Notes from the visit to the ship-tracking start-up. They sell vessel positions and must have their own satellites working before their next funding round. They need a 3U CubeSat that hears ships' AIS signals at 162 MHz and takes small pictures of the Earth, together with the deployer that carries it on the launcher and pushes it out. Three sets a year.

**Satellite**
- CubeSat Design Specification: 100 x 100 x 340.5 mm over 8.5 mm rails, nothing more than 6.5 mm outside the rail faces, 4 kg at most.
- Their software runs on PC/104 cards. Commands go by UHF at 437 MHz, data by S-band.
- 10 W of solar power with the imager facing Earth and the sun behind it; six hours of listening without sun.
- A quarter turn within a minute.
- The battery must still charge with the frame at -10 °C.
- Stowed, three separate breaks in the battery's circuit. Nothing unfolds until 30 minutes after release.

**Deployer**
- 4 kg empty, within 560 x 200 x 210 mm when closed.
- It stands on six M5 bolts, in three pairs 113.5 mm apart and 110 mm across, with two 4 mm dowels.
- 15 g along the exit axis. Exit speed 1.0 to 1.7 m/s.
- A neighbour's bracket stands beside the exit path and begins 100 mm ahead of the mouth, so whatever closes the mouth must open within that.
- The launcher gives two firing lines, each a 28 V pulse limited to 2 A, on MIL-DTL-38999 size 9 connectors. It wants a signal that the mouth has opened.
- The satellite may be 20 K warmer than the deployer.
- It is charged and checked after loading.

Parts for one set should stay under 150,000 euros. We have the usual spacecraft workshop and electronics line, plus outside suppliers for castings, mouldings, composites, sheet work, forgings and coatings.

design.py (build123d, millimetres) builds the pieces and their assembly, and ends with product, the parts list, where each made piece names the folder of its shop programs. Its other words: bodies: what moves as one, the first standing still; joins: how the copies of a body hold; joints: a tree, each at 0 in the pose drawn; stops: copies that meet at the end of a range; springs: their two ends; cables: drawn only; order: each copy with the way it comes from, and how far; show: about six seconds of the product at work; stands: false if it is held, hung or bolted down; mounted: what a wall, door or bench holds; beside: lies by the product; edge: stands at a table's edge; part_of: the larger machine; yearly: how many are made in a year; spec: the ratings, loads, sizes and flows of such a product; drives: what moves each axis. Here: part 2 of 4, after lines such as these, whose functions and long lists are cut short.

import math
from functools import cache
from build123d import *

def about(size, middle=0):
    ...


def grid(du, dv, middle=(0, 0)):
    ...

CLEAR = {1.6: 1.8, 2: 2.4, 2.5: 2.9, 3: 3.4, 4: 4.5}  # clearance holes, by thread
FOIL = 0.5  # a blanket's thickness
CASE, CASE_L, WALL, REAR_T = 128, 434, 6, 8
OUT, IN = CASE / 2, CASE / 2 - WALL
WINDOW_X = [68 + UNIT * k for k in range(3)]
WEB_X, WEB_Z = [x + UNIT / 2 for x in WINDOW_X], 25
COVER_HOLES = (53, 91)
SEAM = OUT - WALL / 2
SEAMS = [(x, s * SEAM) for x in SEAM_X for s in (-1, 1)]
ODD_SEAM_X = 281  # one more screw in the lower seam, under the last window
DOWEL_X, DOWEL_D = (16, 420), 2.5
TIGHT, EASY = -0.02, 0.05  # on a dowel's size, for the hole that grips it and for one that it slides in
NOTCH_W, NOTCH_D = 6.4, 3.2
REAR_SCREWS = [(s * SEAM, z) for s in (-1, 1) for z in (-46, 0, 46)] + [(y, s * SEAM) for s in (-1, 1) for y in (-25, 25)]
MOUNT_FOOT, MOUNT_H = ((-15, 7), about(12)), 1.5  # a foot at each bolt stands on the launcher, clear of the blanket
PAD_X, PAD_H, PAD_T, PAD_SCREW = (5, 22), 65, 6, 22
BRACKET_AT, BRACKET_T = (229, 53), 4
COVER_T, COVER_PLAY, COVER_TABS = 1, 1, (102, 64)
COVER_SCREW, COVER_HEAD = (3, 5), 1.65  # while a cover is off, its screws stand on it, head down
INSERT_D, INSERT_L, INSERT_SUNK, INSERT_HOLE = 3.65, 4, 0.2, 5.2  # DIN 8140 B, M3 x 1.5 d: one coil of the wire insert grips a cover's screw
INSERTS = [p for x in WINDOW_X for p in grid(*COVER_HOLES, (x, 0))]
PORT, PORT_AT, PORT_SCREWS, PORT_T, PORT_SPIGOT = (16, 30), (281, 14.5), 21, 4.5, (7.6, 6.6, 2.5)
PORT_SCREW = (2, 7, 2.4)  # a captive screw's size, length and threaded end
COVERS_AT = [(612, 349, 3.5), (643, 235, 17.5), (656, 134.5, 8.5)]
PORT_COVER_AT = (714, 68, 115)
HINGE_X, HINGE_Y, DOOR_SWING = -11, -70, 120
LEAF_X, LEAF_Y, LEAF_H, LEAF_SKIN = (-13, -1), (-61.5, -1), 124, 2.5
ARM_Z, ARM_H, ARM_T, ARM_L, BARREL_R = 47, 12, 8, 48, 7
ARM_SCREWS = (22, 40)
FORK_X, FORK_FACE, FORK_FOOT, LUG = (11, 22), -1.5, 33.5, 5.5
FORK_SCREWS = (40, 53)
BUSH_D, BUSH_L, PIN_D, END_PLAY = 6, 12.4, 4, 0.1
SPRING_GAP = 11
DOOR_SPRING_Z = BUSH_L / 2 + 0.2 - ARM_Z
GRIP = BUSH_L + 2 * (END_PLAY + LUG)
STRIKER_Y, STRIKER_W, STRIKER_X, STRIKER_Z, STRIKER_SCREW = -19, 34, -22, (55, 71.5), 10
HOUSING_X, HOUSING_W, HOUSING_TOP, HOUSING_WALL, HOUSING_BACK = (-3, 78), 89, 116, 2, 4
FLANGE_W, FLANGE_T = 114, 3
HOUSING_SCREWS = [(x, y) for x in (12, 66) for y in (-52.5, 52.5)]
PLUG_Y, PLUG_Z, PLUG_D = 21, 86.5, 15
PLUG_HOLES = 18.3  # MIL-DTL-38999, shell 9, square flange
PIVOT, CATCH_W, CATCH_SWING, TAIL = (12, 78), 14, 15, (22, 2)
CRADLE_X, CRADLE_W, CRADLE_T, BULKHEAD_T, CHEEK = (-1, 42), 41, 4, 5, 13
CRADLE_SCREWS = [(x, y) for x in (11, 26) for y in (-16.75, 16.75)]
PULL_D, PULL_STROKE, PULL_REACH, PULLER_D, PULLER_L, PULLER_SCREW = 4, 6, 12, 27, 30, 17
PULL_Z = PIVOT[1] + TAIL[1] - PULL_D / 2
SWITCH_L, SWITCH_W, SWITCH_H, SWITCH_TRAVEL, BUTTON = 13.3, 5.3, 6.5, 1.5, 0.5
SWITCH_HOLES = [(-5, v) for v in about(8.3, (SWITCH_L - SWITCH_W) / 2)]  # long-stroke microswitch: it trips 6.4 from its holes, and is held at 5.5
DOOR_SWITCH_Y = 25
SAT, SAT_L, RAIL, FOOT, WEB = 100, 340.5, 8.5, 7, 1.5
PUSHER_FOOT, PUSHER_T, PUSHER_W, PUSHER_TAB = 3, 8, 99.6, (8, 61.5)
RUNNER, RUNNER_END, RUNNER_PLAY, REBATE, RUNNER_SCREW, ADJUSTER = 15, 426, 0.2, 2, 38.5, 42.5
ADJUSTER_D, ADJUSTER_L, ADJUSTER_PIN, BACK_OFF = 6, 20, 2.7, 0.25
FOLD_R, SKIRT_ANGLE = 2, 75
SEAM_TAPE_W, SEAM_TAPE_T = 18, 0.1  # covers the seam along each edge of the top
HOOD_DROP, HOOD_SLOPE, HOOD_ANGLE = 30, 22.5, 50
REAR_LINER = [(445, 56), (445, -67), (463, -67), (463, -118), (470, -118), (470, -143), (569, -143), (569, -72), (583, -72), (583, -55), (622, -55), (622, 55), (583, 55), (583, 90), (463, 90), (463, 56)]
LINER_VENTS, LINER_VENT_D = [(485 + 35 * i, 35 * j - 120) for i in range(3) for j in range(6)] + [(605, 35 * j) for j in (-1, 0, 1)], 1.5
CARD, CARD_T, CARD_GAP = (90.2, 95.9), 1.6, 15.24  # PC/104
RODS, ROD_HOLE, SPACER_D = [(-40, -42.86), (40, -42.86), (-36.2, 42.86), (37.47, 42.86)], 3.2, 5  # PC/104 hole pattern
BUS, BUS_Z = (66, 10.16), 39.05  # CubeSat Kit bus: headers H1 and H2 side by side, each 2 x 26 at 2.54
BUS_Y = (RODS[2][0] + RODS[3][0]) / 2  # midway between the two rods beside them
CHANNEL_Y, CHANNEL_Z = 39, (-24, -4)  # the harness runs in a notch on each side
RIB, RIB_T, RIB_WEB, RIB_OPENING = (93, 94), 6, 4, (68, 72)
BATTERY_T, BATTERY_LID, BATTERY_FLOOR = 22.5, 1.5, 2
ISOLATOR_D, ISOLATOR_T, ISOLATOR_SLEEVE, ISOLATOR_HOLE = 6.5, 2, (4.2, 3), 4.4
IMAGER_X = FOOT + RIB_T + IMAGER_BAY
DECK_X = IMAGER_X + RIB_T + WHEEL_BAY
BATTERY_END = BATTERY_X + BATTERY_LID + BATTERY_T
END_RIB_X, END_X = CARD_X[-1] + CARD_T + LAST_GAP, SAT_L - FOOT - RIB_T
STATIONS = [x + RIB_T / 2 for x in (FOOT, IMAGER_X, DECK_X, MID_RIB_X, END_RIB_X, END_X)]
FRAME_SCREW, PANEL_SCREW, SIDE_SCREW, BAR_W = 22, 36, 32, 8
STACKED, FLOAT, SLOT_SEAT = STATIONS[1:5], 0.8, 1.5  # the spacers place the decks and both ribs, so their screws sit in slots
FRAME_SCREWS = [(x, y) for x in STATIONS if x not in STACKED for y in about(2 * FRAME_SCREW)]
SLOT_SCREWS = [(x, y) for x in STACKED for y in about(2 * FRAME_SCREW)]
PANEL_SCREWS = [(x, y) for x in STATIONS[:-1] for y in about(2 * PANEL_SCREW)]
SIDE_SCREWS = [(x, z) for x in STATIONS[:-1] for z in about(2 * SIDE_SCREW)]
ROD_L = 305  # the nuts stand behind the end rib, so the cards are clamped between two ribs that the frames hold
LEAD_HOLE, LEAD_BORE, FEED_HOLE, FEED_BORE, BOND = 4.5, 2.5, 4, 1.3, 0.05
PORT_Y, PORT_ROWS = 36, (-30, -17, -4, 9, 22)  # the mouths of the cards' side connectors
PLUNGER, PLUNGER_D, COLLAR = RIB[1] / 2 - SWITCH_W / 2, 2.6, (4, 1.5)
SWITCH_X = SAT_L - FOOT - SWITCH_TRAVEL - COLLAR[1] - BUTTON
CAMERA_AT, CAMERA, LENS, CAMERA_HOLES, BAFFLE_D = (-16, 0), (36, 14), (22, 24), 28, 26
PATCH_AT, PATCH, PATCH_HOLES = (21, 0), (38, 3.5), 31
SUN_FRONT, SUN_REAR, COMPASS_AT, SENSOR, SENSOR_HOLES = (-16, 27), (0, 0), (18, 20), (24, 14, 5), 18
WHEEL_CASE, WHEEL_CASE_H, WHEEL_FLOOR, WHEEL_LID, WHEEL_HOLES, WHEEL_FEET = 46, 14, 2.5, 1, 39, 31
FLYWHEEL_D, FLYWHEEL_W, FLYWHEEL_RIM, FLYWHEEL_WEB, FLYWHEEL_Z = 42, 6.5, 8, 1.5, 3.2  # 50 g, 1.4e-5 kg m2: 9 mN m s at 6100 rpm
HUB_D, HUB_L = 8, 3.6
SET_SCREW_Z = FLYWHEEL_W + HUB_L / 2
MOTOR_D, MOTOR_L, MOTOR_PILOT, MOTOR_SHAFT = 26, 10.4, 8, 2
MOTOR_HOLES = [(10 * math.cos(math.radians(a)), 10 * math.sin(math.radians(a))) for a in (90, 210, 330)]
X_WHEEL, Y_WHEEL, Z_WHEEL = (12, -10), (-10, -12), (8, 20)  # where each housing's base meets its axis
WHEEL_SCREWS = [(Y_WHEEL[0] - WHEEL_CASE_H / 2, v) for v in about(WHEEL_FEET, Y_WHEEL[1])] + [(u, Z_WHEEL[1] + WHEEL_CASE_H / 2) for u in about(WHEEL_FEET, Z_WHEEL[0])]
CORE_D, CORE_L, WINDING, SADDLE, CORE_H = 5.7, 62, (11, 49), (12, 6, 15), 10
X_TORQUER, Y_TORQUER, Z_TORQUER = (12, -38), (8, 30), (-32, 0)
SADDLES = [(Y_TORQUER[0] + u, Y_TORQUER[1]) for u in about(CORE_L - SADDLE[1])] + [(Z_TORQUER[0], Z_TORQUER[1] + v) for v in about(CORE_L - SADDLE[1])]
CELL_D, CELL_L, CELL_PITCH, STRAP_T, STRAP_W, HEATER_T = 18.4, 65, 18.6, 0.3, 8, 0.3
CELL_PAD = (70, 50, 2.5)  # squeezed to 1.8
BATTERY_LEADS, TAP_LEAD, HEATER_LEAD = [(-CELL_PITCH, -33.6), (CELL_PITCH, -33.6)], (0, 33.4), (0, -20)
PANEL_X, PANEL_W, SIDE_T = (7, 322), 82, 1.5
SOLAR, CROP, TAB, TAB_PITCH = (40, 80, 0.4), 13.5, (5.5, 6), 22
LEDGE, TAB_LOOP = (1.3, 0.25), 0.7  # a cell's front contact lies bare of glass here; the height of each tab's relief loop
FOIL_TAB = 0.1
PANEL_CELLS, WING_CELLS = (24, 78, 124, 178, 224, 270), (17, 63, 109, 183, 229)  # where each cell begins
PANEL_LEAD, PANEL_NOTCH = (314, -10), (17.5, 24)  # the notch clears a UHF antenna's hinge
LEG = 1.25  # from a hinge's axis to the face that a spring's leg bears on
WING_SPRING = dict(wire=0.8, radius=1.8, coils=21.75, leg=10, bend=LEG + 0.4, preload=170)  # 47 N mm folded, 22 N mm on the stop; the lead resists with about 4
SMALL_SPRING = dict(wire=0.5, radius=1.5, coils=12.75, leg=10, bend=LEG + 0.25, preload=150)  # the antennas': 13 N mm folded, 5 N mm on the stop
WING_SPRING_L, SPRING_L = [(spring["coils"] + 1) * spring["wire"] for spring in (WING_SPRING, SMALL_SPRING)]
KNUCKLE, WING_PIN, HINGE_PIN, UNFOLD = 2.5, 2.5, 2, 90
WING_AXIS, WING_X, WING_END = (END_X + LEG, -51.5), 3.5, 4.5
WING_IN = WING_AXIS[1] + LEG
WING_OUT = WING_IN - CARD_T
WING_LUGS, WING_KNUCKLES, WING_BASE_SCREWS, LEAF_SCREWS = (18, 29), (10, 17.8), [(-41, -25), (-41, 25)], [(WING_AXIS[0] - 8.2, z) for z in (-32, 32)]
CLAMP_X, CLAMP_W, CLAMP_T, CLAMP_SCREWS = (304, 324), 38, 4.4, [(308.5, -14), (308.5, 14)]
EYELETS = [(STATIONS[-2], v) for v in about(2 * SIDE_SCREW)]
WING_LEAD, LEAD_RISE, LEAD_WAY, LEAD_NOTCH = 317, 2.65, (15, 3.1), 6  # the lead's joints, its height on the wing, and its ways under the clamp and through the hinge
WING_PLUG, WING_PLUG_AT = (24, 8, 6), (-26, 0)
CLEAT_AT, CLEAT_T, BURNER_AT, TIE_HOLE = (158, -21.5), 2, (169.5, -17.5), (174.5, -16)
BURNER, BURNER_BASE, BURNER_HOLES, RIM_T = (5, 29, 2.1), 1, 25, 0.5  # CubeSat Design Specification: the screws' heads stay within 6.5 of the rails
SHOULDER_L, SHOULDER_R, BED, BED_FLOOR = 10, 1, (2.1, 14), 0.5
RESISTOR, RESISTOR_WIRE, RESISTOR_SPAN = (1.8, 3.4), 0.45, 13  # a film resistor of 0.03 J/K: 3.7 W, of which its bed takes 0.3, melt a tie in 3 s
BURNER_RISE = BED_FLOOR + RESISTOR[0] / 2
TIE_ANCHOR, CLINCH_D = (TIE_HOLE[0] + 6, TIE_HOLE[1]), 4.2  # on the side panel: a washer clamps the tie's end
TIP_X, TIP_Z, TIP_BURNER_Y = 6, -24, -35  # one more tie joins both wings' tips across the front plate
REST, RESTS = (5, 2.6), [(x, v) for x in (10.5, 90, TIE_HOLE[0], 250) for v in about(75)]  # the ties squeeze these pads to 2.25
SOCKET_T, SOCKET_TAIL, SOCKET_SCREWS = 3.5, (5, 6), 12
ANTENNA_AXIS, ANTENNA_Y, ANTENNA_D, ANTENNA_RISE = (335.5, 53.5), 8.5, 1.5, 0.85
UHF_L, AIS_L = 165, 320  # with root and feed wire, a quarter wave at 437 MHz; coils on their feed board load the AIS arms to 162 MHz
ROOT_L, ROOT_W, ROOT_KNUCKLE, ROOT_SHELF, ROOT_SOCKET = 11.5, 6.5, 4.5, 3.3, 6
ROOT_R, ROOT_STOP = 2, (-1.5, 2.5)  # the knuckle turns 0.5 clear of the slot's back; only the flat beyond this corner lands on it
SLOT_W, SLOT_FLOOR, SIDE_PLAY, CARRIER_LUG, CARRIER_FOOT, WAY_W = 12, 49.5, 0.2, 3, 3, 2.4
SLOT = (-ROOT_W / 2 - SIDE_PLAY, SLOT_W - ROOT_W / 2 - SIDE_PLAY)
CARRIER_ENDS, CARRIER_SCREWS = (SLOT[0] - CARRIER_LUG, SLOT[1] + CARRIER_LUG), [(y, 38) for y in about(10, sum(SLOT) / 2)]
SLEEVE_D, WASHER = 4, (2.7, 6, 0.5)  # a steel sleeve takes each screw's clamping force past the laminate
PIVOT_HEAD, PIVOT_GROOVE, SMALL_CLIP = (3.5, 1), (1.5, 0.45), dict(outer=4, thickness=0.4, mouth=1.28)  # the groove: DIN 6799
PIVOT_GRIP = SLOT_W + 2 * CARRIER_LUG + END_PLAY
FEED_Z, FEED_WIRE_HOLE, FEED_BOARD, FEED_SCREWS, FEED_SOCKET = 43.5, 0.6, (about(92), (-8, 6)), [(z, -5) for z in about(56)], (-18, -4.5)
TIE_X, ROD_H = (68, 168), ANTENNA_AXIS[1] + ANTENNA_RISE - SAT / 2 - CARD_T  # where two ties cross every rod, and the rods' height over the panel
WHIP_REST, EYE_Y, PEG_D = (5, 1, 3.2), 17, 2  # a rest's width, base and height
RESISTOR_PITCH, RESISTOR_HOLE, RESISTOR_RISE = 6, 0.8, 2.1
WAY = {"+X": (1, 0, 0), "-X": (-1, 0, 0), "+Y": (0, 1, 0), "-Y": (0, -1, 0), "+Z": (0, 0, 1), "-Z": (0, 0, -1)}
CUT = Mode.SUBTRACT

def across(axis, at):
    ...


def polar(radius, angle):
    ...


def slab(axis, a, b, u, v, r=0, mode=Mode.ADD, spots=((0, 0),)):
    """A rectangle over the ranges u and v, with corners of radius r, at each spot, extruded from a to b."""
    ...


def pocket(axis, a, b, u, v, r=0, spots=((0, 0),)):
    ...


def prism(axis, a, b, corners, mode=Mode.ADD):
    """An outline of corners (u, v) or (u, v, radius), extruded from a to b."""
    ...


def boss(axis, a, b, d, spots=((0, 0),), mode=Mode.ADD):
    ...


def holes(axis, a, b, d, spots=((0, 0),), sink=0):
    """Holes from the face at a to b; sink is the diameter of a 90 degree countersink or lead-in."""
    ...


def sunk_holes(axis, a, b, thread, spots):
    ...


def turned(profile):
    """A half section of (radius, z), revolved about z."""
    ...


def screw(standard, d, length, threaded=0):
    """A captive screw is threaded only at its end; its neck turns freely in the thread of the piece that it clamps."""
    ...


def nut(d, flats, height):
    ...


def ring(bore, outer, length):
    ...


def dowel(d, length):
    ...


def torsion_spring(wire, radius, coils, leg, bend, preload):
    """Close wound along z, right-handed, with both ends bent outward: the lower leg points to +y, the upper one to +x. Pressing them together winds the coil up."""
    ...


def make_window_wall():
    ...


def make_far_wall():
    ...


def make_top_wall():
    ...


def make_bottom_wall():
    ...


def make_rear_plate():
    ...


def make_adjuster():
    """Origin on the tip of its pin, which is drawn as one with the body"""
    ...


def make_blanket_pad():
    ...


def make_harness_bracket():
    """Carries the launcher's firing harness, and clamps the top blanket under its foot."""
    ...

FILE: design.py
@cache
def make_rear_liner():
    """The rear flap's inner, aluminised layers."""
    with BuildPart() as liner:
        prism("Z", 0, FOIL, REAR_LINER)
        holes("Z", FOIL, 0, LINER_VENT_D, LINER_VENTS)
    return liner.part


# ---------------------------------------------------------------- satellite frame


@cache
def make_side_frame():
    """Two rails and the web between them; the outer face looks to +z."""
    half, inner, bar = SAT / 2, SAT / 2 - RAIL, RIB[1] / 2
    with BuildPart() as frame:
        slab("Z", inner, half, (0, SAT_L), about(SAT))
        fillet(frame.edges().filter_by(Axis.X).group_by(Axis.Z)[-1], 1)
        pocket("Z", inner, half, about(2 * FOOT), about(2 * inner), 2.1, [(0, 0), (SAT_L, 0)])
        pocket("Z", inner, bar, (FOOT, SAT_L - FOOT), about(SAT - 2 * WEB), 1.6)
        for a, b in zip(STATIONS, STATIONS[1:-1]):
            pocket("Z", bar, half - WEB, (a + BAR_W / 2, b - BAR_W / 2), about(SAT - 2 * WEB), 3.5)
            pocket("Z", bar, half, (a + BAR_W / 2 + 2, b - BAR_W / 2 - 2), about(68), 6)
        pocket("Z", bar, half, about(8, PANEL_LEAD[0]), about(60), 4)
        pocket("Z", half - 1, half, about(RESISTOR_PITCH + 4), about(6), 2.1, [(x, 0) for x in TIE_X])  # clears the resistors' wires
        sunk_holes("Z", half, bar, 2.5, FRAME_SCREWS)
        for width, floor in ((5.2, half - SLOT_SEAT), (CLEAR[2.5], bar)):
            pocket("Z", half, floor, about(width + 2 * FLOAT), about(width), width, SLOT_SCREWS)
        holes("Z", half, bar, 2.5, PANEL_SCREWS)
        holes("Z", bar, half, 2, [(SWITCH_X + u, s * (v - PLUNGER)) for u, v in SWITCH_HOLES for s in (-1, 1)])
        holes("X", SAT_L, SAT_L - FOOT, PLUNGER_D, [(y, PLUNGER) for y in about(2 * PLUNGER)])
    return frame.part


def card_outline(width, height):
    """A rectangle with a notch for the harness on each side."""
    (low, high), w, h = CHANNEL_Z, width / 2, height / 2
    side = [(w, -h, 2), (w, low, 1), (CHANNEL_Y, low, 3.1), (CHANNEL_Y, high, 3.1), (w, high, 1), (w, h, 2)]
    return side + [(-u, v, r) for u, v, r in side[::-1]]


def rib(thread=False):
    """What the decks, the ribs and the front plate share; z is the satellite's long axis."""
    prism("Z", 0, RIB_T, card_outline(*RIB))
    holes("Z", RIB_T, 0, 3 if thread else ROD_HOLE, RODS)
    for s in (-1, 1):
        holes("Y", s * RIB[1] / 2, s * (RIB[1] / 2 - 7), 2.5, [(u, RIB_T / 2) for u in about(2 * FRAME_SCREW)])
        holes("X", s * RIB[0] / 2, s * (RIB[0] / 2 - 6), 2.5, [(v, RIB_T / 2) for v in about(2 * SIDE_SCREW)])


def sensor_holes(at):
    return [(u, at[1]) for u in about(SENSOR_HOLES, at[0])]


def turned_over(spots):
    return spots + [(-u, -v) for u, v in spots]


def antenna_seat(side, face, floor, width):
    """Lightens a plate on both sides of a feed board's land, and drills it for the board and two carriers; side is that of the rods' lane."""
    in_lane = lambda spots: [(side * (ANTENNA_Y - y), z) for y, z in spots]
    low, high = sorted(side * (ANTENNA_Y - y) for y in FEED_BOARD[1])
    for span in ((-width / 2, low), (high, width / 2)):
        pocket("Z", face, floor, span, about(RIB_OPENING[1] - 6), 6)
    holes("Z", RIB_T, 0, 2.5, in_lane(turned_over(CARRIER_SCREWS)))
    holes("Z", RIB_T, 0, FEED_HOLE, in_lane(turned_over([(0, FEED_Z)])))
    holes("Z", RIB_T, 0, 2, in_lane([(y, z) for z, y in FEED_SCREWS]))  # these threads stay bare, and ground the board


@cache
def make_front_plate():
    with BuildPart() as plate:
        rib(thread=True)
        antenna_seat(1, RIB_T, RIB_WEB, RIB_OPENING[0] - 4)
        boss("Z", 0, RIB_T, BAFFLE_D, [CAMERA_AT], CUT)
        holes("Z", 0, RIB_T, LEAD_HOLE, [PATCH_AT, SUN_FRONT])
        holes("Z", 0, RIB_T, 2.5, grid(PATCH_HOLES, PATCH_HOLES, PATCH_AT))
        holes("Z", 0, RIB_T, 2, sensor_holes(SUN_FRONT))
        holes("Z", 0, RIB_T, 1.6, [(TIP_BURNER_Y, v) for v in about(BURNER_HOLES, TIP_Z)])
    return plate.part


@cache
def make_imager_deck():
    with BuildPart() as deck:
        rib()
        pocket("Z", 0, RIB_T, (5, 34), (-29, 36), 6)
        pocket("Z", 0, RIB_T, (-34, 1), about(14), 6, [(0, -29), (0, 29)])
        pocket("Z", 0, RIB_T, about(19, CAMERA_AT[0]), about(19, CAMERA_AT[1]), 6)
        sunk_holes("Z", RIB_T, 0, 2.5, grid(CAMERA_HOLES, CAMERA_HOLES, CAMERA_AT))
        holes("Z", RIB_T, 0, CORE_D, [X_TORQUER], CORE_D + 0.6)
    return deck.part


@cache
def make_attitude_deck():
    with BuildPart() as deck:
        rib()
        boss("Z", 0, RIB_T, MOTOR_D + 0.2, [X_WHEEL], CUT)
        sunk_holes("Z", 0, RIB_T, 2.5, grid(WHEEL_HOLES, WHEEL_HOLES, X_WHEEL) + SADDLES)
        sunk_holes("Z", RIB_T, 0, 2.5, WHEEL_SCREWS)
        holes("Z", 0, RIB_T, CORE_D, [X_TORQUER], CORE_D + 0.6)
    return deck.part


@cache
def make_rib():
    with BuildPart() as part:
        rib()
        pocket("Z", 0, RIB_T, about(RIB_OPENING[0] + 2), about(RIB_OPENING[1] + 2), 6)
    return part.part


@cache
def make_end_plate():
    """Its corners are cut back for the deployment switches."""
    w, h, (cu, cv) = RIB[0] / 2, RIB[1] / 2, (32.5, 39.5)
    with BuildPart() as plate:
        side = [(cu, -h, 1), (cu, -cv, 2.1), (w, -cv, 1), (w, cv, 1), (cu, cv, 2.1), (cu, h, 1)]
        prism("Z", 0, RIB_T, side + [(-u, -v, r) for u, v, r in side])
        antenna_seat(-1, 0, RIB_T - RIB_WEB, RIB_OPENING[0])
        for s in (-1, 1):
            holes("Y", s * h, s * (h - 7), 2.5, [(u, RIB_T / 2) for u in about(2 * FRAME_SCREW)])
        holes("Z", RIB_T, 0, 2.5, turned_over(WING_BASE_SCREWS))
        holes("Z", RIB_T, 0, 2, sensor_holes(SUN_REAR) + sensor_holes(COMPASS_AT) + turned_over([(WING_PLUG_AT[0], v) for v in about(SENSOR_HOLES)]))
        holes("Z", RIB_T, 0, LEAD_HOLE, [SUN_REAR] + turned_over([WING_PLUG_AT]))
    return plate.part


@cache
def make_side_panel():
    with BuildPart() as panel:
        slab("Z", 0, SIDE_T, PANEL_X, about(PANEL_W), 2)
        holes("Z", SIDE_T, 0, CLEAR[2.5], SIDE_SCREWS)
        pocket("Z", 0, SIDE_T, about(CLEAR[2.5] + 2 * FLOAT), about(CLEAR[2.5]), CLEAR[2.5], [p for p in SIDE_SCREWS if p[0] in STACKED])
        holes("Z", SIDE_T, 0, CLEAR[2], [(PORT_AT[0], v) for v in about(SOCKET_SCREWS, PORT_AT[1])])
        pocket("Z", 0, SIDE_T, about(SOCKET_TAIL[0] + 0.6), about(SOCKET_TAIL[1] + 0.6), 0.5, [PORT_AT])
        holes("Z", SIDE_T, 0, CLINCH_D, [TIE_ANCHOR])
    return panel.part


@cache
def make_anchor_nut():
    with BuildPart() as clinch:  # self-clinching, M2.5
        turned([(1.25, -0.9), (CLINCH_D / 2, -0.9), (CLINCH_D / 2, 0), (3.15, 0), (3.15, 1.5), (1.25, 1.5)])
    return clinch.part


@cache
def make_plunger():
    """Origin on the switch's button; its tip lies flush with the rail's end while it is pressed."""
    r, (d, t), length = PLUNGER_D / 2 - 0.05, COLLAR, COLLAR[1] + SWITCH_TRAVEL + FOOT
    with BuildPart() as plunger:
        turned([(0, 0), (d / 2, 0), (d / 2, t), (r, t), (r, length - 0.3), (r - 0.3, length), (0, length)])
    return plunger.part


# ---------------------------------------------------------------- cards and payload


def card():
    prism("Z", 0, CARD_T, card_outline(*CARD))
    holes("Z", CARD_T, 0, ROD_HOLE, RODS)


@cache
def bare_card():
    with BuildPart() as board:
        card()
    return board.part


def make_charging_board():
    return bare_card()


def make_power_board():
    return bare_card()


def make_attitude_board():
    return bare_card()


@cache
def make_shielded_card(height, stacks=True):
    """A bought PC/104 unit under its can."""
    with BuildPart() as unit:
        card()
        slab("Z", CARD_T, CARD_T + height, about(2 * PORT_Y - 4), (-35, BUS_Z - BUS[1] / 2 - 2), 6)
        if stacks:
            slab("Z", CARD_T, CARD_T + CARD_GAP, about(BUS[0], BUS_Y), about(BUS[1], BUS_Z))
    return unit.part


@cache
def make_stack_connector():
    with BuildPart() as connector:
        slab("Z", 0, CARD_GAP, about(BUS[0], BUS_Y), about(BUS[1], BUS_Z))
    return connector.part


@cache
def make_imager():
    (side, depth), (d, length) = CAMERA, LENS
    with BuildPart() as imager:
        slab("Z", 0, depth, about(side), about(side), 3)
        boss("Z", depth, depth + length, d)
        holes("Z", depth + length, depth + length - 2, d - 5)
        holes("Z", 0, 6, 2.5, grid(CAMERA_HOLES, CAMERA_HOLES))
    return imager.part


@cache
def make_baffle():
    r, bore = BAFFLE_D / 2 - 0.03, LENS[0] / 2 + 0.2
    with BuildPart() as baffle:
        turned([(bore, -15), (r - 0.4, -15), (r, -14.6), (r, 0), (15, 0), (15, 4), (13.5, 4), (bore, -1)])
    return baffle.part


@cache
def make_patch_antenna():
    with BuildPart() as patch:
        slab("Z", 0, PATCH[1], about(PATCH[0]), about(PATCH[0]), 3)
        slab("Z", PATCH[1], PATCH[1] + 1.5, about(24), about(24), 1)
        holes("Z", PATCH[1], 0, CLEAR[2.5], grid(PATCH_HOLES, PATCH_HOLES))
    return patch.part


@cache
def make_sensor(eye):
    length, width, height = SENSOR
    with BuildPart() as sensor:
        slab("Z", 0, 2, about(length), about(width), 2)
        slab("Z", 2, height, about(13), about(width), 1)
        if eye:
            holes("Z", height, height - 1, eye)
        holes("Z", 2, 0, CLEAR[2], sensor_holes((0, 0)))
    return sensor.part


@cache
def make_service_socket():
    """Takes the lead for charging and check-out, and the pin that keeps the battery off."""
    with BuildPart() as socket:
        slab("Z", 0, SOCKET_T, about(PORT[0] - 2), about(PORT[1] - 2), PORT[0] / 2)
        slab("Z", -6, 0, about(SOCKET_TAIL[0]), about(SOCKET_TAIL[1]), 0.8)
        pocket("Z", SOCKET_T, SOCKET_T - PORT_SPIGOT[2] - 0.2, about(PORT_SPIGOT[0] + 0.4), about(PORT_SPIGOT[1] + 0.4), 2)
        holes("Z", SOCKET_T, 0, 2, [(0, v) for v in about(PORT_SCREWS) + about(SOCKET_SCREWS)])
        holes("Z", SOCKET_T, -3, 1, grid(2.5, 3))
    return socket.part


# ---------------------------------------------------------------- attitude unit


@cache
def make_wheel_housing():
    with BuildPart() as housing:
        slab("Z", 0, WHEEL_CASE_H, about(WHEEL_CASE), about(WHEEL_CASE), 2)
        boss("Z", WHEEL_FLOOR, WHEEL_CASE_H, FLYWHEEL_D + 1.5, mode=CUT)
        holes("Z", WHEEL_FLOOR, 0, MOTOR_PILOT)
        sunk_holes("Z", WHEEL_FLOOR, 0, 2, MOTOR_HOLES)
        holes("Z", WHEEL_CASE_H, 0, 2.5, grid(WHEEL_HOLES, WHEEL_HOLES))
        holes("Y", -WHEEL_CASE / 2, 5.5 - WHEEL_CASE / 2, 2.5, [(u, WHEEL_CASE_H / 2) for u in about(WHEEL_FEET)])
        holes("X", *about(WHEEL_CASE), 3, [(0, FLYWHEEL_Z + SET_SCREW_Z)])  # for the set screws' key
    return housing.part


@cache
def make_wheel_lid():
    with BuildPart() as lid:
        slab("Z", 0, WHEEL_LID, about(WHEEL_CASE), about(WHEEL_CASE), 2)
        holes("Z", WHEEL_LID, 0, CLEAR[2.5], grid(WHEEL_HOLES, WHEEL_HOLES))
        holes("Z", WHEEL_LID, 0, 3)  # vent
    return lid.part


@cache
def make_flywheel():
    r, w, web = FLYWHEEL_D / 2, FLYWHEEL_W, FLYWHEEL_W - FLYWHEEL_WEB
    with BuildPart() as wheel:
        turned([(0, web), (r - FLYWHEEL_RIM, web), (r - FLYWHEEL_RIM, 0), (r, 0), (r, w - 0.3), (r - 0.3, w), (HUB_D / 2, w), (HUB_D / 2, w + HUB_L), (0, w + HUB_L)])
        holes("Z", web, w + HUB_L, MOTOR_SHAFT + 0.02, sink=MOTOR_SHAFT + 0.6)
        holes("X", *about(HUB_D), 1.6, [(0, SET_SCREW_Z)])  # two set screws, opposite each other for balance
    return wheel.part


@cache
def make_motor():
    with BuildPart() as motor:
        boss("Z", -MOTOR_L, 0, MOTOR_D)
        boss("Z", 0, 1.5, MOTOR_PILOT - 0.04)
        holes("Z", 1.5, 1.5 - MOTOR_L, MOTOR_SHAFT + 0.06)
        holes("Z", 0, -4, 2, MOTOR_HOLES)
    return motor.part


@cache
def make_motor_shaft():
    with BuildPart() as shaft:
        boss("Z", 1.55 - MOTOR_L, FLYWHEEL_Z + FLYWHEEL_W + HUB_L, MOTOR_SHAFT)
    return shaft.part


@cache
def make_torquer_core():
    with BuildPart() as core:
        boss("Z", *about(CORE_L), CORE_D - 0.1)
        chamfer(core.edges().filter_by(GeomType.CIRCLE), 0.3)
    return core.part


@cache
def make_winding():
    with BuildPart() as winding:
        boss("Z", *about(WINDING[1]), WINDING[0])
        holes("Z", *about(WINDING[1]), CORE_D - 0.1)
    return winding.part


@cache
def make_saddle():
    width, thickness, height = SADDLE
    with BuildPart() as saddle:
        prism("Z", *about(thickness), [(-width / 2, -CORE_H), (width / 2, -CORE_H), (width / 2, height - CORE_H, 4), (-width / 2, height - CORE_H, 4)])
        holes("Z", thickness / 2, -thickness / 2, CORE_D, sink=CORE_D + 0.6)
        holes("Y", -CORE_H, 5.5 - CORE_H, 2.5)
    return saddle.part


# ---------------------------------------------------------------- battery


@cache
def make_battery_box():
    with BuildPart() as box:
        prism("Z", 0, BATTERY_T, card_outline(CARD[0], RIB[1] - 1))
        pocket("Z", 0, BATTERY_T - BATTERY_FLOOR, about(4 * CELL_PITCH + 0.6), (-37, 36), 3.1)
        pocket("Z", 0, BATTERY_T - BATTERY_FLOOR, about(60), (38, 44.5), 3.1, [(0, 0), (0, -83)])
        holes("Z", 0, BATTERY_T, ISOLATOR_HOLE, RODS)
        holes("Z", BATTERY_T, BATTERY_T - BATTERY_FLOOR, LEAD_HOLE, BATTERY_LEADS + [TAP_LEAD, HEATER_LEAD])
    return box.part


@cache
def make_battery_lid():
    with BuildPart() as lid:
        prism("Z", 0, BATTERY_LID, card_outline(CARD[0], RIB[1] - 1))
        holes("Z", BATTERY_LID, 0, ISOLATOR_HOLE, RODS)
    return lid.part


@cache
def make_isolator():
    """Origin under its flange. Its sleeve keeps the battery off the rod."""
    bore, (d, length) = ROD_HOLE / 2, ISOLATOR_SLEEVE
    with BuildPart() as isolator:
        turned([(bore, -length), (d / 2, -length), (d / 2, 0), (ISOLATOR_D / 2, 0), (ISOLATOR_D / 2, ISOLATOR_T), (bore, ISOLATOR_T)])
    return isolator.part


@cache
def make_cell():
    r = CELL_D / 2
    with BuildPart() as cell:
        turned([(0, 0), (r - 0.4, 0), (r, 0.5), (r, 63.3), (r - 0.4, 63.8), (3.3, 63.8), (3.3, CELL_L), (0, CELL_L)])
    return cell.part


def strap(cells):
    with BuildPart() as part:
        slab("Z", 0, STRAP_T, about(STRAP_W), about((cells - 1) * CELL_PITCH + STRAP_W), 1)
    return part.part


@cache
def make_series_strap():
    return strap(4)


@cache
def make_pole_strap():
    return strap(2)


@cache
def make_cell_pad():
    with BuildPart() as pad:
        slab("Z", 0, CELL_PAD[2], about(CELL_PAD[0]), about(CELL_PAD[1]))
    return pad.part


@cache
def make_heater():
    with BuildPart() as heater:
        slab("Z", 0, HEATER_T, about(70), about(60), 2)
    return heater.part


# ---------------------------------------------------------------- panels and wings


@cache
def make_solar_panel():
    (front, back), (notch, half) = PANEL_X, PANEL_NOTCH
    side = [(back, PANEL_W / 2, 2), (front, PANEL_W / 2, 2), (front, half, 1), (notch, half, 2)]
    with BuildPart() as board:
        prism("Z", 0, CARD_T, side + [(u, -v, r) for u, v, r in side[::-1]])
        holes("Z", CARD_T, 0, 2.7, PANEL_SCREWS)
        holes("Z", CARD_T, 0, PEG_D + 0.2, [(x, v) for x in TIE_X for v in about(2 * EYE_Y)])
        holes("Z", CARD_T, 0, RESISTOR_HOLE, [(u, 0) for x in TIE_X for u in about(RESISTOR_PITCH, x)])
    return board.part


@cache
def make_wing():
    with BuildPart() as board:
        slab("Z", 0, CARD_T, (WING_X, WING_AXIS[0] - WING_END), about(PANEL_W), 2)
        pocket("Z", 0, CARD_T, about(PORT[0]), about(PORT[1]), PORT[0] / 2, [PORT_AT])
        holes("Z", CARD_T, 0, 2.2, LEAF_SCREWS + CLAMP_SCREWS + [TIE_HOLE])
        holes("Z", CARD_T, 0, 2.7, [CLEAT_AT])
        holes("Z", CARD_T, 0, 1.6, [(TIP_X, v) for v in about(2 * TIP_Z)])
        holes("Z", CARD_T, 0, 3.2, EYELETS)  # a key reaches the side panel's screws here
    return board.part


@cache
def make_solar_cell():
    length, width, thickness = SOLAR
    side = [(0, width / 2), (length - CROP, width / 2), (length, width / 2 - CROP)]
    with BuildPart() as cell:
        prism("Z", 0, thickness, side + [(u, -v) for u, v in side[::-1]])
        pocket("Z", LEDGE[1], thickness, (0, LEDGE[0]), about(width))
    return cell.part


@cache
def make_interconnector():
    """Comes welded on the cell's front contact. Three tabs arch clear of the cell's edge, and step down to the board's pads."""
    width, z = LEDGE
    arch = [(0.1, z), (-0.3, z), (-0.8, TAB_LOOP), (-1.2, TAB_LOOP), (-2, 0), (-TAB[0], 0)]
    with BuildPart() as comb:
        slab("Z", z, z + FOIL_TAB, (0.1, width - 0.1), about(SOLAR[1] - 8))
        for k in (-1, 0, 1):
            prism("Y", *about(TAB[1], k * TAB_PITCH), arch + [(u, v + FOIL_TAB) for u, v in arch[::-1]])
    return comb.part


@cache
def make_port_rim():
    with BuildPart() as rim:
        slab("Z", 0, RIM_T, about(PORT[0] + 2.4), about(PORT[1] + 2.4), PORT[0])
        pocket("Z", 0, RIM_T, about(PORT[0]), about(PORT[1]), PORT[0])
    return rim.part

@cache
def make_tie_cleat():
    (cx, cv), (bx, bv), half = CLEAT_AT, BURNER_AT, BURNER[1] / 2 + 0.5
    with BuildPart() as cleat:
        prism("Z", 0, CLEAT_T, [(cx - 6, cv - 7, 6), (bx - 5, cv - 7, 1), (bx - 5, bv - half, 1), (bx + 3, bv - half, 1), (bx + 3, bv + half, 1), (bx - 5, bv + half, 1),
                                (bx - 5, cv + 7, 1), (cx - 6, cv + 7, 6)])
        holes("Z", CLEAT_T, 0, CLEAR[2.5], [CLEAT_AT])
        holes("Z", CLEAT_T, 0, 1.6, [(bx, v) for v in about(BURNER_HOLES, bv)])
    return cleat.part


@cache
def make_burner_block():
    """The tie is drawn over its two shoulders; the resistor is bedded in silicone in the groove between them."""
    width, length, height = BURNER
    with BuildPart() as block:
        slab("Z", 0, BURNER_BASE, about(width), about(length), 1.5)
        prism("Y", *about(SHOULDER_L), [(-width / 2, 0), (width / 2, 0), (width / 2, height, SHOULDER_R), (-width / 2, height, SHOULDER_R)])
        pocket("Z", height, BED_FLOOR, about(BED[0]), about(BED[1]), BED[0] / 2)
        holes("Z", BURNER_BASE, 0, CLEAR[1.6], [(0, v) for v in about(BURNER_HOLES)])
    return block.part


@cache
def make_burn_resistor():
    d, body = RESISTOR
    with BuildPart() as resistor:  # origin under its block
        boss("Y", *about(RESISTOR_SPAN), RESISTOR_WIRE, [(0, BURNER_RISE)])
        boss("Y", *about(body), d, [(0, BURNER_RISE)])
    return resistor.part


@cache
def make_wing_rest():
    with BuildPart() as rest:
        boss("Z", 0, REST[1], REST[0])
    return rest.part


@cache
def make_wing_connector():
    """Its plug goes in from the side, so that a wing comes off without opening the satellite"""
    length, width, height = WING_PLUG
    with BuildPart() as connector:
        slab("Z", 0, 2, about(width), about(length), 2)
        slab("Z", 2, height, about(width), about(13), 1)
        holes("Z", 2, 0, CLEAR[2], [(0, v) for v in about(SENSOR_HOLES)])
    return connector.part


@cache
def make_lead_clamp():
    """Arches over the solder joints of the wing's lead; epoxy run in at its two slots takes the pull off them."""
    with BuildPart() as clamp:
        slab("Z", 0, CLAMP_T, CLAMP_X, about(CLAMP_W), 2.5)
        pocket("Z", 0, KNUCKLE + WING_OUT - WING_AXIS[1] + 0.15, (CLAMP_X[1] - 4, CLAMP_X[1]), about(CLAMP_W))
        pocket("Z", 0, LEAD_WAY[1], (WING_LEAD - 3.7, CLAMP_X[1] + 2), about(LEAD_WAY[0]), 1)
        for s in (-1, 1):
            prism("Z", 0, CLAMP_T, [(312.5, s * 4, 0.7), (314.1, s * 4, 0.7), (314.1, s * 9.4), (319, s * 9.4, 0.7), (319, s * 11, 0.7), (312.5, s * 11, 0.8)], CUT)
        holes("Z", CLAMP_T, 0, 2, [(311.5, 0)])
        sunk_holes("Z", CLAMP_T, 0, 2, CLAMP_SCREWS)
    return clamp.part


@cache
def make_wing_leaf():
    """Origin on the wing's axis. Its two ears stop on the hinge base."""
    face, (k0, k1), ear = WING_OUT - WING_AXIS[1], WING_KNUCKLES, WING_LUGS[1] + 0.3
    side = [(-WING_END, k0, 1.1), (KNUCKLE, k0), (KNUCKLE, k1), (-WING_END, k1, 1.1), (-WING_END, ear, 1.1), (-1.2, ear), (-1.2, 40), (-12, 40, 1), (-12, CLAMP_W / 2 + 1.5, 1), (-8.3, CLAMP_W / 2 + 1.5, 1.1)]
    with BuildPart() as leaf:
        prism("Y", -KNUCKLE, face, side + [(u, -v, *r) for u, v, *r in side[::-1]])
        slab("Y", face, KNUCKLE, about(2 * KNUCKLE), WING_KNUCKLES, spots=[(0, 0), (0, -k0 - k1)])
        holes("Z", k1, -k1, WING_PIN + EASY)
        sunk_holes("Y", -KNUCKLE, face, 2, [(x - WING_AXIS[0], z) for x, z in LEAF_SCREWS])
    return leaf.part


@cache
def make_wing_hinge():
    """Origin on the wing's axis. The pin slides through one lug and is pressed into the other."""
    seat, edge, (low, high) = END_X + RIB_T - WING_AXIS[0], -RIB[0] / 2 - WING_AXIS[1] - 0.1, WING_LUGS
    with BuildPart() as base:
        slab("X", seat, seat + 2.5, (-4.5, 14.5), about(80), 1)
        slab("X", KNUCKLE, seat, (-4.5, edge), about(80), 1)
        pocket("X", KNUCKLE, 3.8, (-5, edge), about(2 * low))
        slab("X", -KNUCKLE, KNUCKLE, about(2 * KNUCKLE), WING_LUGS, spots=[(0, 0), (0, -low - high)])
        pocket("X", KNUCKLE, seat + 2.5, (-9, edge + 1.6), about(LEAD_NOTCH), 2.1)
        holes("Z", high, low, WING_PIN + EASY)
        holes("Z", -high, -low, WING_PIN + TIGHT)
        sunk_holes("X", seat + 2.5, seat, 2.5, [(y - WING_AXIS[1], z) for y, z in WING_BASE_SCREWS])
    return base.part


def make_wing_spring():
    return torsion_spring(**WING_SPRING)


# ---------------------------------------------------------------- antennas


def make_small_spring():
    return torsion_spring(**SMALL_SPRING)


@cache
def make_antenna_carrier():
    """Insulates one antenna; the back of its slot stops the root upright."""
    (x, z), seat, r = ANTENNA_AXIS, END_X + RIB_T, 1.1
    back, foot, top, step, under = SAT_L - 0.2, CARRIER_SCREWS[0][1] - 4, z + 2.8, FEED_Z + 0.5, SAT / 2 + 0.3
    with BuildPart() as carrier:
        prism("Y", *CARRIER_ENDS, [(seat, foot), (seat + CARRIER_FOOT, foot), (seat + CARRIER_FOOT, step), (back, step), (back, top), (x - 3, top), (x - 3, under), (seat, under)])
        pocket("X", x - 3, x + ROOT_STOP[1], SLOT, (SLOT_FLOOR, top + 3), r)
        pocket("X", x - 3, x - LEG, (SLOT[1] - WAY_W, SLOT[1]), (z - SMALL_SPRING["leg"] - 1.5, z), r)  # the spring's leg bears on its floor
        pocket("X", seat, back, about(WAY_W), (FEED_Z - WAY_W / 2, z + 1), r)  # the feed wire's way
        holes("Y", *CARRIER_ENDS, HINGE_PIN + EASY, [ANTENNA_AXIS])
        holes("X", seat + CARRIER_FOOT, seat, SLEEVE_D, CARRIER_SCREWS)
    return carrier.part


@cache
def make_antenna_root():
    """Origin on its axis. The spring lifts its shelf, and the feed wire is soldered to the back of its knuckle."""
    top = ROOT_STOP[1]
    with BuildPart() as root:
        boss("Y", 0, ROOT_KNUCKLE, 2 * ROOT_R)
        prism("Y", 0, ROOT_KNUCKLE, [(-ROOT_L, -LEG), (0, -LEG), polar(ROOT_R, 75), ROOT_STOP, (-ROOT_L, top)])
        slab("Y", 0, ROOT_W, (-ROOT_L, -ROOT_SHELF), (-LEG, top))
        holes("Y", ROOT_KNUCKLE, 0, HINGE_PIN + EASY)
        holes("X", -ROOT_L, ROOT_SOCKET - ROOT_L, ANTENNA_D + 0.05, [(ROOT_W / 2, ANTENNA_RISE)])
    return root.part


@cache
def make_antenna_pin():
    """Origin under its head. It slides through both lugs, and a ring behind the second keeps it."""
    r, (head, height), (groove, width) = HINGE_PIN / 2, PIVOT_HEAD, PIVOT_GROOVE
    near, far = -PIVOT_GRIP, -PIVOT_GRIP - width
    with BuildPart() as pin:
        turned([(0, far - 1), (r - 0.3, far - 1), (r, far - 0.7), (r, far), (groove / 2, far), (groove / 2, near), (r, near), (r, 0), (head / 2, 0), (head / 2, height), (0, height)])
    return pin.part


@cache
def bare_feed_board():
    """Lies inside its plate, with its x toward the upper antenna."""
    with BuildPart() as board:
        slab("Z", 0, CARD_T, *FEED_BOARD, 2)
        holes("Z", CARD_T, 0, 2.2, FEED_SCREWS)
        holes("Z", CARD_T, 0, FEED_WIRE_HOLE, turned_over([(FEED_Z, 0)]))
    return board.part


def make_uhf_feed_board():
    return bare_feed_board()


def make_ais_feed_board():
    return bare_feed_board()


@cache
def make_whip_rest():
    """Origin between a pair of them. A rod lies in its groove; the tie runs along the slot, over the rod, and is knotted in the eye."""
    (width, base, height), groove = WHIP_REST, ANTENNA_D + 0.2
    with BuildPart() as rest:
        slab("Z", 0, base, about(width), (ANTENNA_Y - 2.5, EYE_Y + 2))
        slab("Z", base, height, about(width), about(5, ANTENNA_Y))
        slab("Z", base, height, about(width), about(3, EYE_Y))
        pocket("X", *about(width), about(groove, ANTENNA_Y), (ROD_H - ANTENNA_D / 2, 2 * height), groove)
        pocket("Z", base, height, about(1.2), about(5, ANTENNA_Y))
        pocket("Z", base, height - 1, about(2), about(3, EYE_Y))
        boss("Z", 0.2 - CARD_T, 0, PEG_D, [(0, EYE_Y)])
    return rest.part


@cache
def make_antenna_resistor():
    """Stands clear of the panel, so that the tie can be drawn under it."""
    (d, length), ends = RESISTOR, about(RESISTOR_PITCH)
    with BuildPart() as resistor:
        boss("X", *about(length), d, [(0, RESISTOR_RISE)])
        boss("X", *ends, 0.9 * RESISTOR_WIRE, [(0, RESISTOR_RISE)])
        boss("Z", -CARD_T - 0.5, RESISTOR_RISE + RESISTOR_WIRE / 2, RESISTOR_WIRE, [(u, 0) for u in ends])
    return resistor.part


def whip(length):
    with BuildPart() as rod:
        boss("Z", 0, length, ANTENNA_D)
    return rod.part


@cache
def make_uhf_rod():
    return whip(UHF_L)


@cache
def make_ais_rod():
    return whip(AIS_L)


# ---------------------------------------------------------------- places

AXIS = Pos(0, 0, MOUNT_H + OUT)
OVER = Rot(180, 0, 0)
BOTH = (AXIS, AXIS * OVER)  # near and far, or top and bottom
HINGES = [side * Pos(HINGE_X, HINGE_Y, 0) for side in BOTH]
COVERS = [Pos(x, y, 0) * Rot(0, 0, angle) for x, y, angle in COVERS_AT]
PORT_COVER = Pos(*PORT_COVER_AT[:2], 0) * Rot(0, 0, PORT_COVER_AT[2])
PULLER = AXIS * Pos(CRADLE_X[1], 0, PULL_Z)
BRACKET = AXIS * Pos(*BRACKET_AT, OUT + FOIL + SEAM_TAPE_T)
DOOR_SWITCHES = [AXIS * Pos(LEAF_X[1] + BUTTON, s * DOOR_SWITCH_Y, OUT + SWITCH_W / 2) * turn for s, turn in ((-1, Rot(0, 0, 180)), (1, Rot(0, 180, 0)))]
CORNERS = [AXIS * Rot(90 * k, 0, 0) for k in range(4)]
STRIKERS = [AXIS * Pos(0, s * STRIKER_Y, 0) for s in (1, -1)]
ARMS = [hinge * Pos(0, 0, z) for hinge in HINGES for z in (ARM_Z, -ARM_Z)]
SKIRT = AXIS * Pos(0, -OUT, OUT - FOLD_R) * Rot(SKIRT_ANGLE, 0, 0) * Pos(0, 0, FOLD_R + FOIL)
HOOD_Y = HOUSING_W / 2 + FOLD_R + FOIL + (2 * FOLD_R + FOIL) * (1 - polar(1, HOOD_ANGLE)[0]) + polar(HOOD_SLOPE, HOOD_ANGLE)[1]


def facing(way, at, spots=((0, 0),), frames=(AXIS,)):
    """Places on the plane at that distance along the way's axis, with their own z that way."""
    turn = {"+X": Rot(0, 90, 0), "-X": Rot(0, -90, 0), "+Y": Rot(-90, 0, 0), "-Y": Rot(90, 0, 0), "+Z": Rot(0, 0, 0), "-Z": OVER}[way]
    return [frame * Pos(across(way[1], at).from_local_coords(spot)) * turn for frame in frames for spot in spots]


def lying(x, y, z, angle=0):
    return Pos(x, y, z) * Rot(0, 0, angle)


UPRIGHT = Rot(0, 0, 90)
PLUGS = facing("+X", HOUSING_X[1], [(y, PLUG_Z) for y in (-PLUG_Y, PLUG_Y)])
PIN_TOP = ARM_Z + BUSH_L / 2 + END_PLAY + LUG
SHORT_PINS = facing("+Z", PIN_TOP, [(HINGE_X, HINGE_Y)]) + facing("+Z", GRIP - PIN_TOP, [(HINGE_X, -HINGE_Y)])
LONG_PINS = facing("+Z", GRIP + SPRING_GAP - PIN_TOP, [(HINGE_X, HINGE_Y)]) + facing("+Z", PIN_TOP, [(HINGE_X, -HINGE_Y)])
CLIPS = [pin * Pos(0, 0, -grip - 0.72) for pins, grip in ((SHORT_PINS, GRIP), (LONG_PINS, GRIP + SPRING_GAP)) for pin in pins]

# Each strip of tape, with the copy that carries it
SHORT_TAPES = (
    [(lying(x, y, 2 * FOIL), "Side liner-1") for x in WINDOW_X for y in (-104, -188)]
    + [(cover * lying(u, 0, COVER_T, 90), f"Window cover-{k}") for k, cover in enumerate(COVERS, 1) for u in about(COVER_TABS[0] - 15)]
    + [(SKIRT * Pos(x, y, 0), "Top blanket-1") for x, y in ((WINDOW_X[1], -19), (WINDOW_X[2], -19), (421, -9.5))]
    + [(lying(576, -110, FOIL, 90), "Lower blanket-1"), (lying(463, -136, FOIL, 90), "Lower blanket-1")]
)
LONG_TAPES = (
    [(place * UPRIGHT, "Window wall-1") for place in facing("-Y", -OUT, [(377, 0), (429, 0)])]
    + [(AXIS * lying(431, 0, OUT + FOIL, 90), "Top blanket-1"), (lying(524, -100, 2 * FOIL), "Rear liner-1")]
    + [(lying(x, y, FOIL, angle), "Lower blanket-1") for x, y, angle in ((381, -145, 90), (524, -149.5, 0), (528, 96, 0), (628.5, 0, 90))]
    + [(lying(x, 0, FOIL, 90), "Lower blanket-1") for x in (30, CASE_L / 2, CASE_L - 20)]  # these hang the blanket under the case
)
WIDE_TAPES = [(facing("-Y", -OUT - PAD_T, [(sum(PAD_X) / 2, 0)])[0] * UPRIGHT, "Blanket pad-1"), (lying(12.5, -146.5, FOIL, 90), "Lower blanket-1")]


def in_stack(x):
    """A place whose z runs to the rear, and whose x and y are the satellite's y and z."""
    return AXIS * Plane.YZ.offset(x).location


def aimed(origin, x_dir, z_dir):
    return AXIS * Plane(origin, WAY[x_dir], WAY[z_dir]).location


def on_face(y):
    """Both side faces at that y: x runs to the rear, and z outward."""
    return [side * Pos(0, y, 0) * Rot(90, 0, 0) for side in BOTH]


def spacers(*xs):
    return [in_stack(x) * Pos(*rod, 0) for x in xs for rod in RODS]


STANDING = DECK_X - WHEEL_CASE / 2
WHEELS = [in_stack(DECK_X + RIB_T) * Pos(*X_WHEEL, 0), aimed((STANDING, *Y_WHEEL), "+Z", "-Y"), aimed((STANDING, *Z_WHEEL), "+Y", "+Z")]
LYING = DECK_X + RIB_T + CORE_H
TORQUERS = [in_stack(DECK_X + RIB_T - CORE_L / 2) * Pos(*X_TORQUER, 0), aimed((LYING, *Y_TORQUER), "+Z", "-Y") * Rot(0, 0, 180), aimed((LYING, *Z_TORQUER), "-Y", "+Z")]
CELL_X = BATTERY_END - BATTERY_FLOOR - HEATER_T - CELL_D / 2
CELLS = facing("-Z", CELL_L / 2, [(CELL_X, k * CELL_PITCH) for k in (-1.5, -0.5)]) + facing("+Z", -CELL_L / 2, [(CELL_X, k * CELL_PITCH) for k in (0.5, 1.5)])
SWITCHES = [side * Pos(SWITCH_X, y, PLUNGER) * turn for side, y, turn in ((BOTH[0], -PLUNGER, Rot(0, 0, 0)), (BOTH[0], PLUNGER, OVER), (BOTH[1], PLUNGER, OVER))]
SENSORS = [aimed((FOOT, *SUN_FRONT), "+Y", "-X"), in_stack(END_X + RIB_T) * Pos(*SUN_REAR, 0), aimed((END_X + RIB_T - RIB_WEB, *COMPASS_AT), "+Y", "-X")]
LEAD_BUSHES = [place for x, spots in ((FOOT, [PATCH_AT, SUN_FRONT]), (END_X + RIB_T - RIB_WEB, [SUN_REAR]), (BATTERY_END - BATTERY_FLOOR, [*BATTERY_LEADS, TAP_LEAD, HEATER_LEAD]))
               for place in facing("+X", x, spots)] + facing("+X", END_X + RIB_T - RIB_WEB, [WING_PLUG_AT], BOTH)
WING_PLUGS = [place * UPRIGHT for place in facing("+X", END_X + RIB_T, [WING_PLUG_AT], BOTH)]
SIDE_PANELS, WINGS, WING_FACES = on_face(-RIB[0] / 2), on_face(WING_IN), on_face(WING_OUT)
PANELS = [side * Pos(0, 0, SAT / 2) for side in BOTH]
CELL_PLACES = [panel * Pos(x, 0, CARD_T) for panel in PANELS for x in PANEL_CELLS] + [face * Pos(x, 0, 0) for face in WING_FACES for x in WING_CELLS]
WING_HINGES = [side * Pos(*WING_AXIS, 0) for side in BOTH]
BURNERS = [face * Pos(*BURNER_AT, CLEAT_T) for face in WING_FACES] + [aimed((FOOT, TIP_BURNER_Y, TIP_Z), "+Y", "-X")]
TIE_PLACES = [panel * Pos(x, 0, CARD_T) for panel in PANELS for x in TIE_X]
LANES = [AXIS * Pos(SAT_L, ANTENNA_Y, 0) * Rot(0, 0, 180), AXIS * Pos(0, -ANTENNA_Y, 0)]  # UHF, then AIS
CARRIERS = [lane * turn for lane in LANES for turn in (Rot(0, 0, 0), OVER)]  # each above and below
FEED_BOARDS = [lane * Plane((END_X, 0, 0), WAY["+Z"], WAY["-X"]).location for lane in LANES]
ROOTS = [carrier * Pos(ANTENNA_AXIS[0], -ROOT_W / 2, ANTENNA_AXIS[1]) for carrier in CARRIERS]
WHIPS = facing("-X", ROOT_SOCKET - ROOT_L, [(ROOT_W / 2, ANTENNA_RISE)], ROOTS)
ANTENNA_PINS = facing("-Y", CARRIER_ENDS[0], [ANTENNA_AXIS], CARRIERS)
WING_SPRINGS = [hinge * Pos(0, 0, -WING_SPRING_L / 2) * UPRIGHT for hinge in WING_HINGES]
SMALL_SPRINGS = [root * Plane((0, ROOT_KNUCKLE + 0.2, 0), (0, 0, -1), (0, 1, 0)).location for root in ROOTS]
DOOR_SPRINGS = [hinge * Pos(0, 0, DOOR_SPRING_Z) for hinge in HINGES]
CATCH = AXIS * Pos(PIVOT[0], 0, PIVOT[1])

# Screws: standard, thread, length, and where they sit. The covers' screws run in locking threads; all other screws and nuts are set in thread locker.
# The web screws hold nothing: they fill two spare threads
SCREWS = {
    "Wall screw": ("ISO4762", 3, 8, facing("+Z", OUT - NOTCH_D, SEAMS, BOTH) + facing("+Z", OUT - NOTCH_D, [(ODD_SEAM_X, SEAM)], BOTH[1:])),
    "Rear screw": ("ISO4762", 3, 10, facing("+X", CASE_L + REAR_T - NOTCH_D, REAR_SCREWS)),
    "Pad screw": ("ISO10642", 3, 12, facing("-Y", -OUT - PAD_T, [(sum(PAD_X) / 2, z) for z in about(2 * PAD_SCREW)])),
    "Web screw": ("ISO10642", 2.5, 5, facing("-Y", 0.6 - OUT, [(x, WEB_Z) for x in WEB_X[:2]])),
    "Fitting screw": ("ISO10642", 3, 12, facing("-Y", FORK_FACE, [(sum(FORK_X) / 2, s * z) for s in (1, -1) for z in FORK_SCREWS], HINGES)),
    "Arm screw": ("ISO4762", 3, 10, facing("-X", LEAF_X[0] - HINGE_X - ARM_T + NOTCH_D, [(y, 0) for y in ARM_SCREWS], ARMS)),
    "Striker screw": ("ISO10642", 3, 14, facing("+Z", STRIKER_Z[1], [(sum(LEAF_X) / 2, y) for y in about(2 * STRIKER_SCREW)], STRIKERS)),
    "Cradle screw": ("ISO4762", 3, 10, facing("+Z", OUT + CRADLE_T, CRADLE_SCREWS)),
    "Puller screw": ("ISO4762", 3, 8, facing("+X", 3, [(y, 0) for y in about(2 * PULLER_SCREW)], [PULLER])),
    "Door switch screw": ("ISO4762", 2, 10, [p * Pos(u, v, 0) * turn * Pos(0, 0, SWITCH_W / 2) for p, turn in zip(DOOR_SWITCHES, (Rot(0, 0, 0), OVER)) for u, v in SWITCH_HOLES]),
    "Connector screw": ("ISO10642", 2.5, 6, facing("+Z", 1.9, grid(PLUG_HOLES, PLUG_HOLES), PLUGS)),
    "Housing screw": ("ISO4762", 3, 8, facing("+Z", OUT + FLANGE_T, HOUSING_SCREWS)),
    "Bracket screw": ("ISO4762", 4, 10, facing("+Z", BRACKET_T, frames=[BRACKET])),
    "Tie screw": ("ISO4762", 2.5, 4, facing("-X", 11, [(0, 22)], [BRACKET])),
    "Runner screw": ("ISO10642", 3, 12, facing("-X", SAT_L + PUSHER_FOOT, [(RUNNER_SCREW, RUNNER_SCREW)], CORNERS)),
    "Cover screw": ("ISO7380", *COVER_SCREW, facing("-Z", COVER_T + COVER_HEAD, grid(60, COVER_HOLES[0]), COVERS)),
    "Port screw": ("ISO10642", *PORT_SCREW, facing("+Z", PORT_SPIGOT[2] + PORT_T, [(0, v) for v in about(PORT_SCREWS)], [PORT_COVER])),
    "Frame screw": ("ISO10642", 2.5, 8, facing("+Z", SAT / 2, FRAME_SCREWS, BOTH)),
    "Slot screw": ("ISO7380", 2.5, 6, facing("+Z", SAT / 2 - SLOT_SEAT, SLOT_SCREWS, BOTH)),
    "Panel screw": ("ISO7380", 2.5, 4, facing("+Z", CARD_T, PANEL_SCREWS, PANELS)),
    "Side screw": ("ISO7380", 2.5, 5, facing("+Z", SIDE_T, SIDE_SCREWS, SIDE_PANELS)),
    "Anchor screw": ("ISO7380", 2.5, 4, facing("+Z", SIDE_T + WASHER[2], [TIE_ANCHOR], SIDE_PANELS)),
    "Plug screw": ("ISO4762", 2, 6, facing("+Z", 2, [(0, v) for v in about(SENSOR_HOLES)], WING_PLUGS)),
    "Socket screw": ("ISO4762", 2, 4, facing("-Z", 0, [(PORT_AT[0], v) for v in about(SOCKET_SCREWS, PORT_AT[1])], SIDE_PANELS[:1])),
    "Stack rod": ("ROD", 3, ROD_L, facing("+X", FOOT + 1 + ROD_L, RODS)),
    "Imager screw": ("ISO10642", 2.5, 10, facing("+X", IMAGER_X + RIB_T, grid(CAMERA_HOLES, CAMERA_HOLES, CAMERA_AT))),
    "Patch screw": ("ISO7380", 2.5, 8, facing("-X", FOOT - PATCH[1], grid(PATCH_HOLES, PATCH_HOLES, PATCH_AT))),
    "Sensor screw": ("ISO4762", 2, 6, facing("+Z", 2, sensor_holes((0, 0)), SENSORS)),
    "Motor screw": ("ISO10642", 2, 5, facing("+Z", WHEEL_FLOOR, MOTOR_HOLES, WHEELS)),
    "Hub screw": ("ISO4026", 1.6, 3, [p for wheel in WHEELS for way, s in (("+X", 1), ("-X", -1)) for p in facing(way, s * HUB_D / 2, [(0, FLYWHEEL_Z + SET_SCREW_Z)], [wheel])]),
    "Lid screw": ("ISO7380", 2.5, 5, facing("+Z", WHEEL_CASE_H + WHEEL_LID, grid(WHEEL_HOLES, WHEEL_HOLES), WHEELS)),
    "Deck screw": ("ISO10642", 2.5, 10, facing("-X", DECK_X, grid(WHEEL_HOLES, WHEEL_HOLES, X_WHEEL) + SADDLES) + facing("+X", DECK_X + RIB_T, WHEEL_SCREWS)),
    "Switch screw": ("ISO4762", 2, 8, [p * Pos(u, v, 0) * turn * Pos(0, 0, SWITCH_W / 2) for p, turn in zip(SWITCHES, (OVER, Rot(0, 0, 0), Rot(0, 0, 0))) for u, v in SWITCH_HOLES]),
    "Carrier screw": ("ISO4762", 2.5, 8, facing("+X", END_X + RIB_T + CARRIER_FOOT + WASHER[2], CARRIER_SCREWS, CARRIERS)),
    "Feed screw": ("ISO4762", 2, 6, facing("+Z", CARD_T, FEED_SCREWS, FEED_BOARDS)),
    "Hinge screw": ("ISO10642", 2.5, 8, facing("+X", END_X + RIB_T + 2.5, WING_BASE_SCREWS, BOTH)),
    "Leaf screw": ("ISO10642", 2, 5, facing("-Y", WING_AXIS[1] - KNUCKLE, LEAF_SCREWS, BOTH)),
    "Clamp screw": ("ISO10642", 2, 8, facing("+Z", CLAMP_T, CLAMP_SCREWS, WING_FACES)),
    "Cleat screw": ("ISO7380", 2.5, 5, facing("+Z", CLEAT_T, [CLEAT_AT], WING_FACES)),
    "Resistor screw": ("ISO4762", 1.6, 2.5, facing("+Z", BURNER_BASE, [(0, v) for v in about(BURNER_HOLES)], BURNERS)),
}


def screws(name):
    *kind, places = SCREWS[name]
    return [place * screw(*kind) for place in places]


if __name__ == "__main__":
    assembly = Compound(children=[
        AXIS * make_window_wall(),  # Window wall-1
        BOTH[1] * make_far_wall(),  # Far wall-1
        AXIS * make_top_wall(),  # Top wall-1
        BOTH[1] * make_bottom_wall(),  # Bottom wall-1
        AXIS * Pos(CASE_L, 0, 0) * make_rear_plate(),  # Rear plate-1
        *[p * dowel(DOWEL_D, 8) for p in facing("+Z", IN - 4.5, [(x, s * SEAM) for s in (-1, 1) for x in DOWEL_X], BOTH)],  # Wall dowel
        *[p * ring(COVER_SCREW[0], INSERT_D, INSERT_L) for p in facing("-Y", INSERT_SUNK + INSERT_L - OUT, INSERTS)],  # Cover insert
        *[p * make_adjuster() for p in facing("+X", RUNNER_END, grid(2 * ADJUSTER, 2 * ADJUSTER))],  # Adjuster
        *[p * nut(ADJUSTER_D, 10, 3) for p in facing("+X", CASE_L + REAR_T, grid(2 * ADJUSTER, 2 * ADJUSTER))],  # Lock nut
        *[p * make_blanket_pad() for p in facing("-Y", -OUT, [(sum(PAD_X) / 2, 0)])],  # Blanket pad
        BRACKET * make_harness_bracket(),  # Harness bracket-1
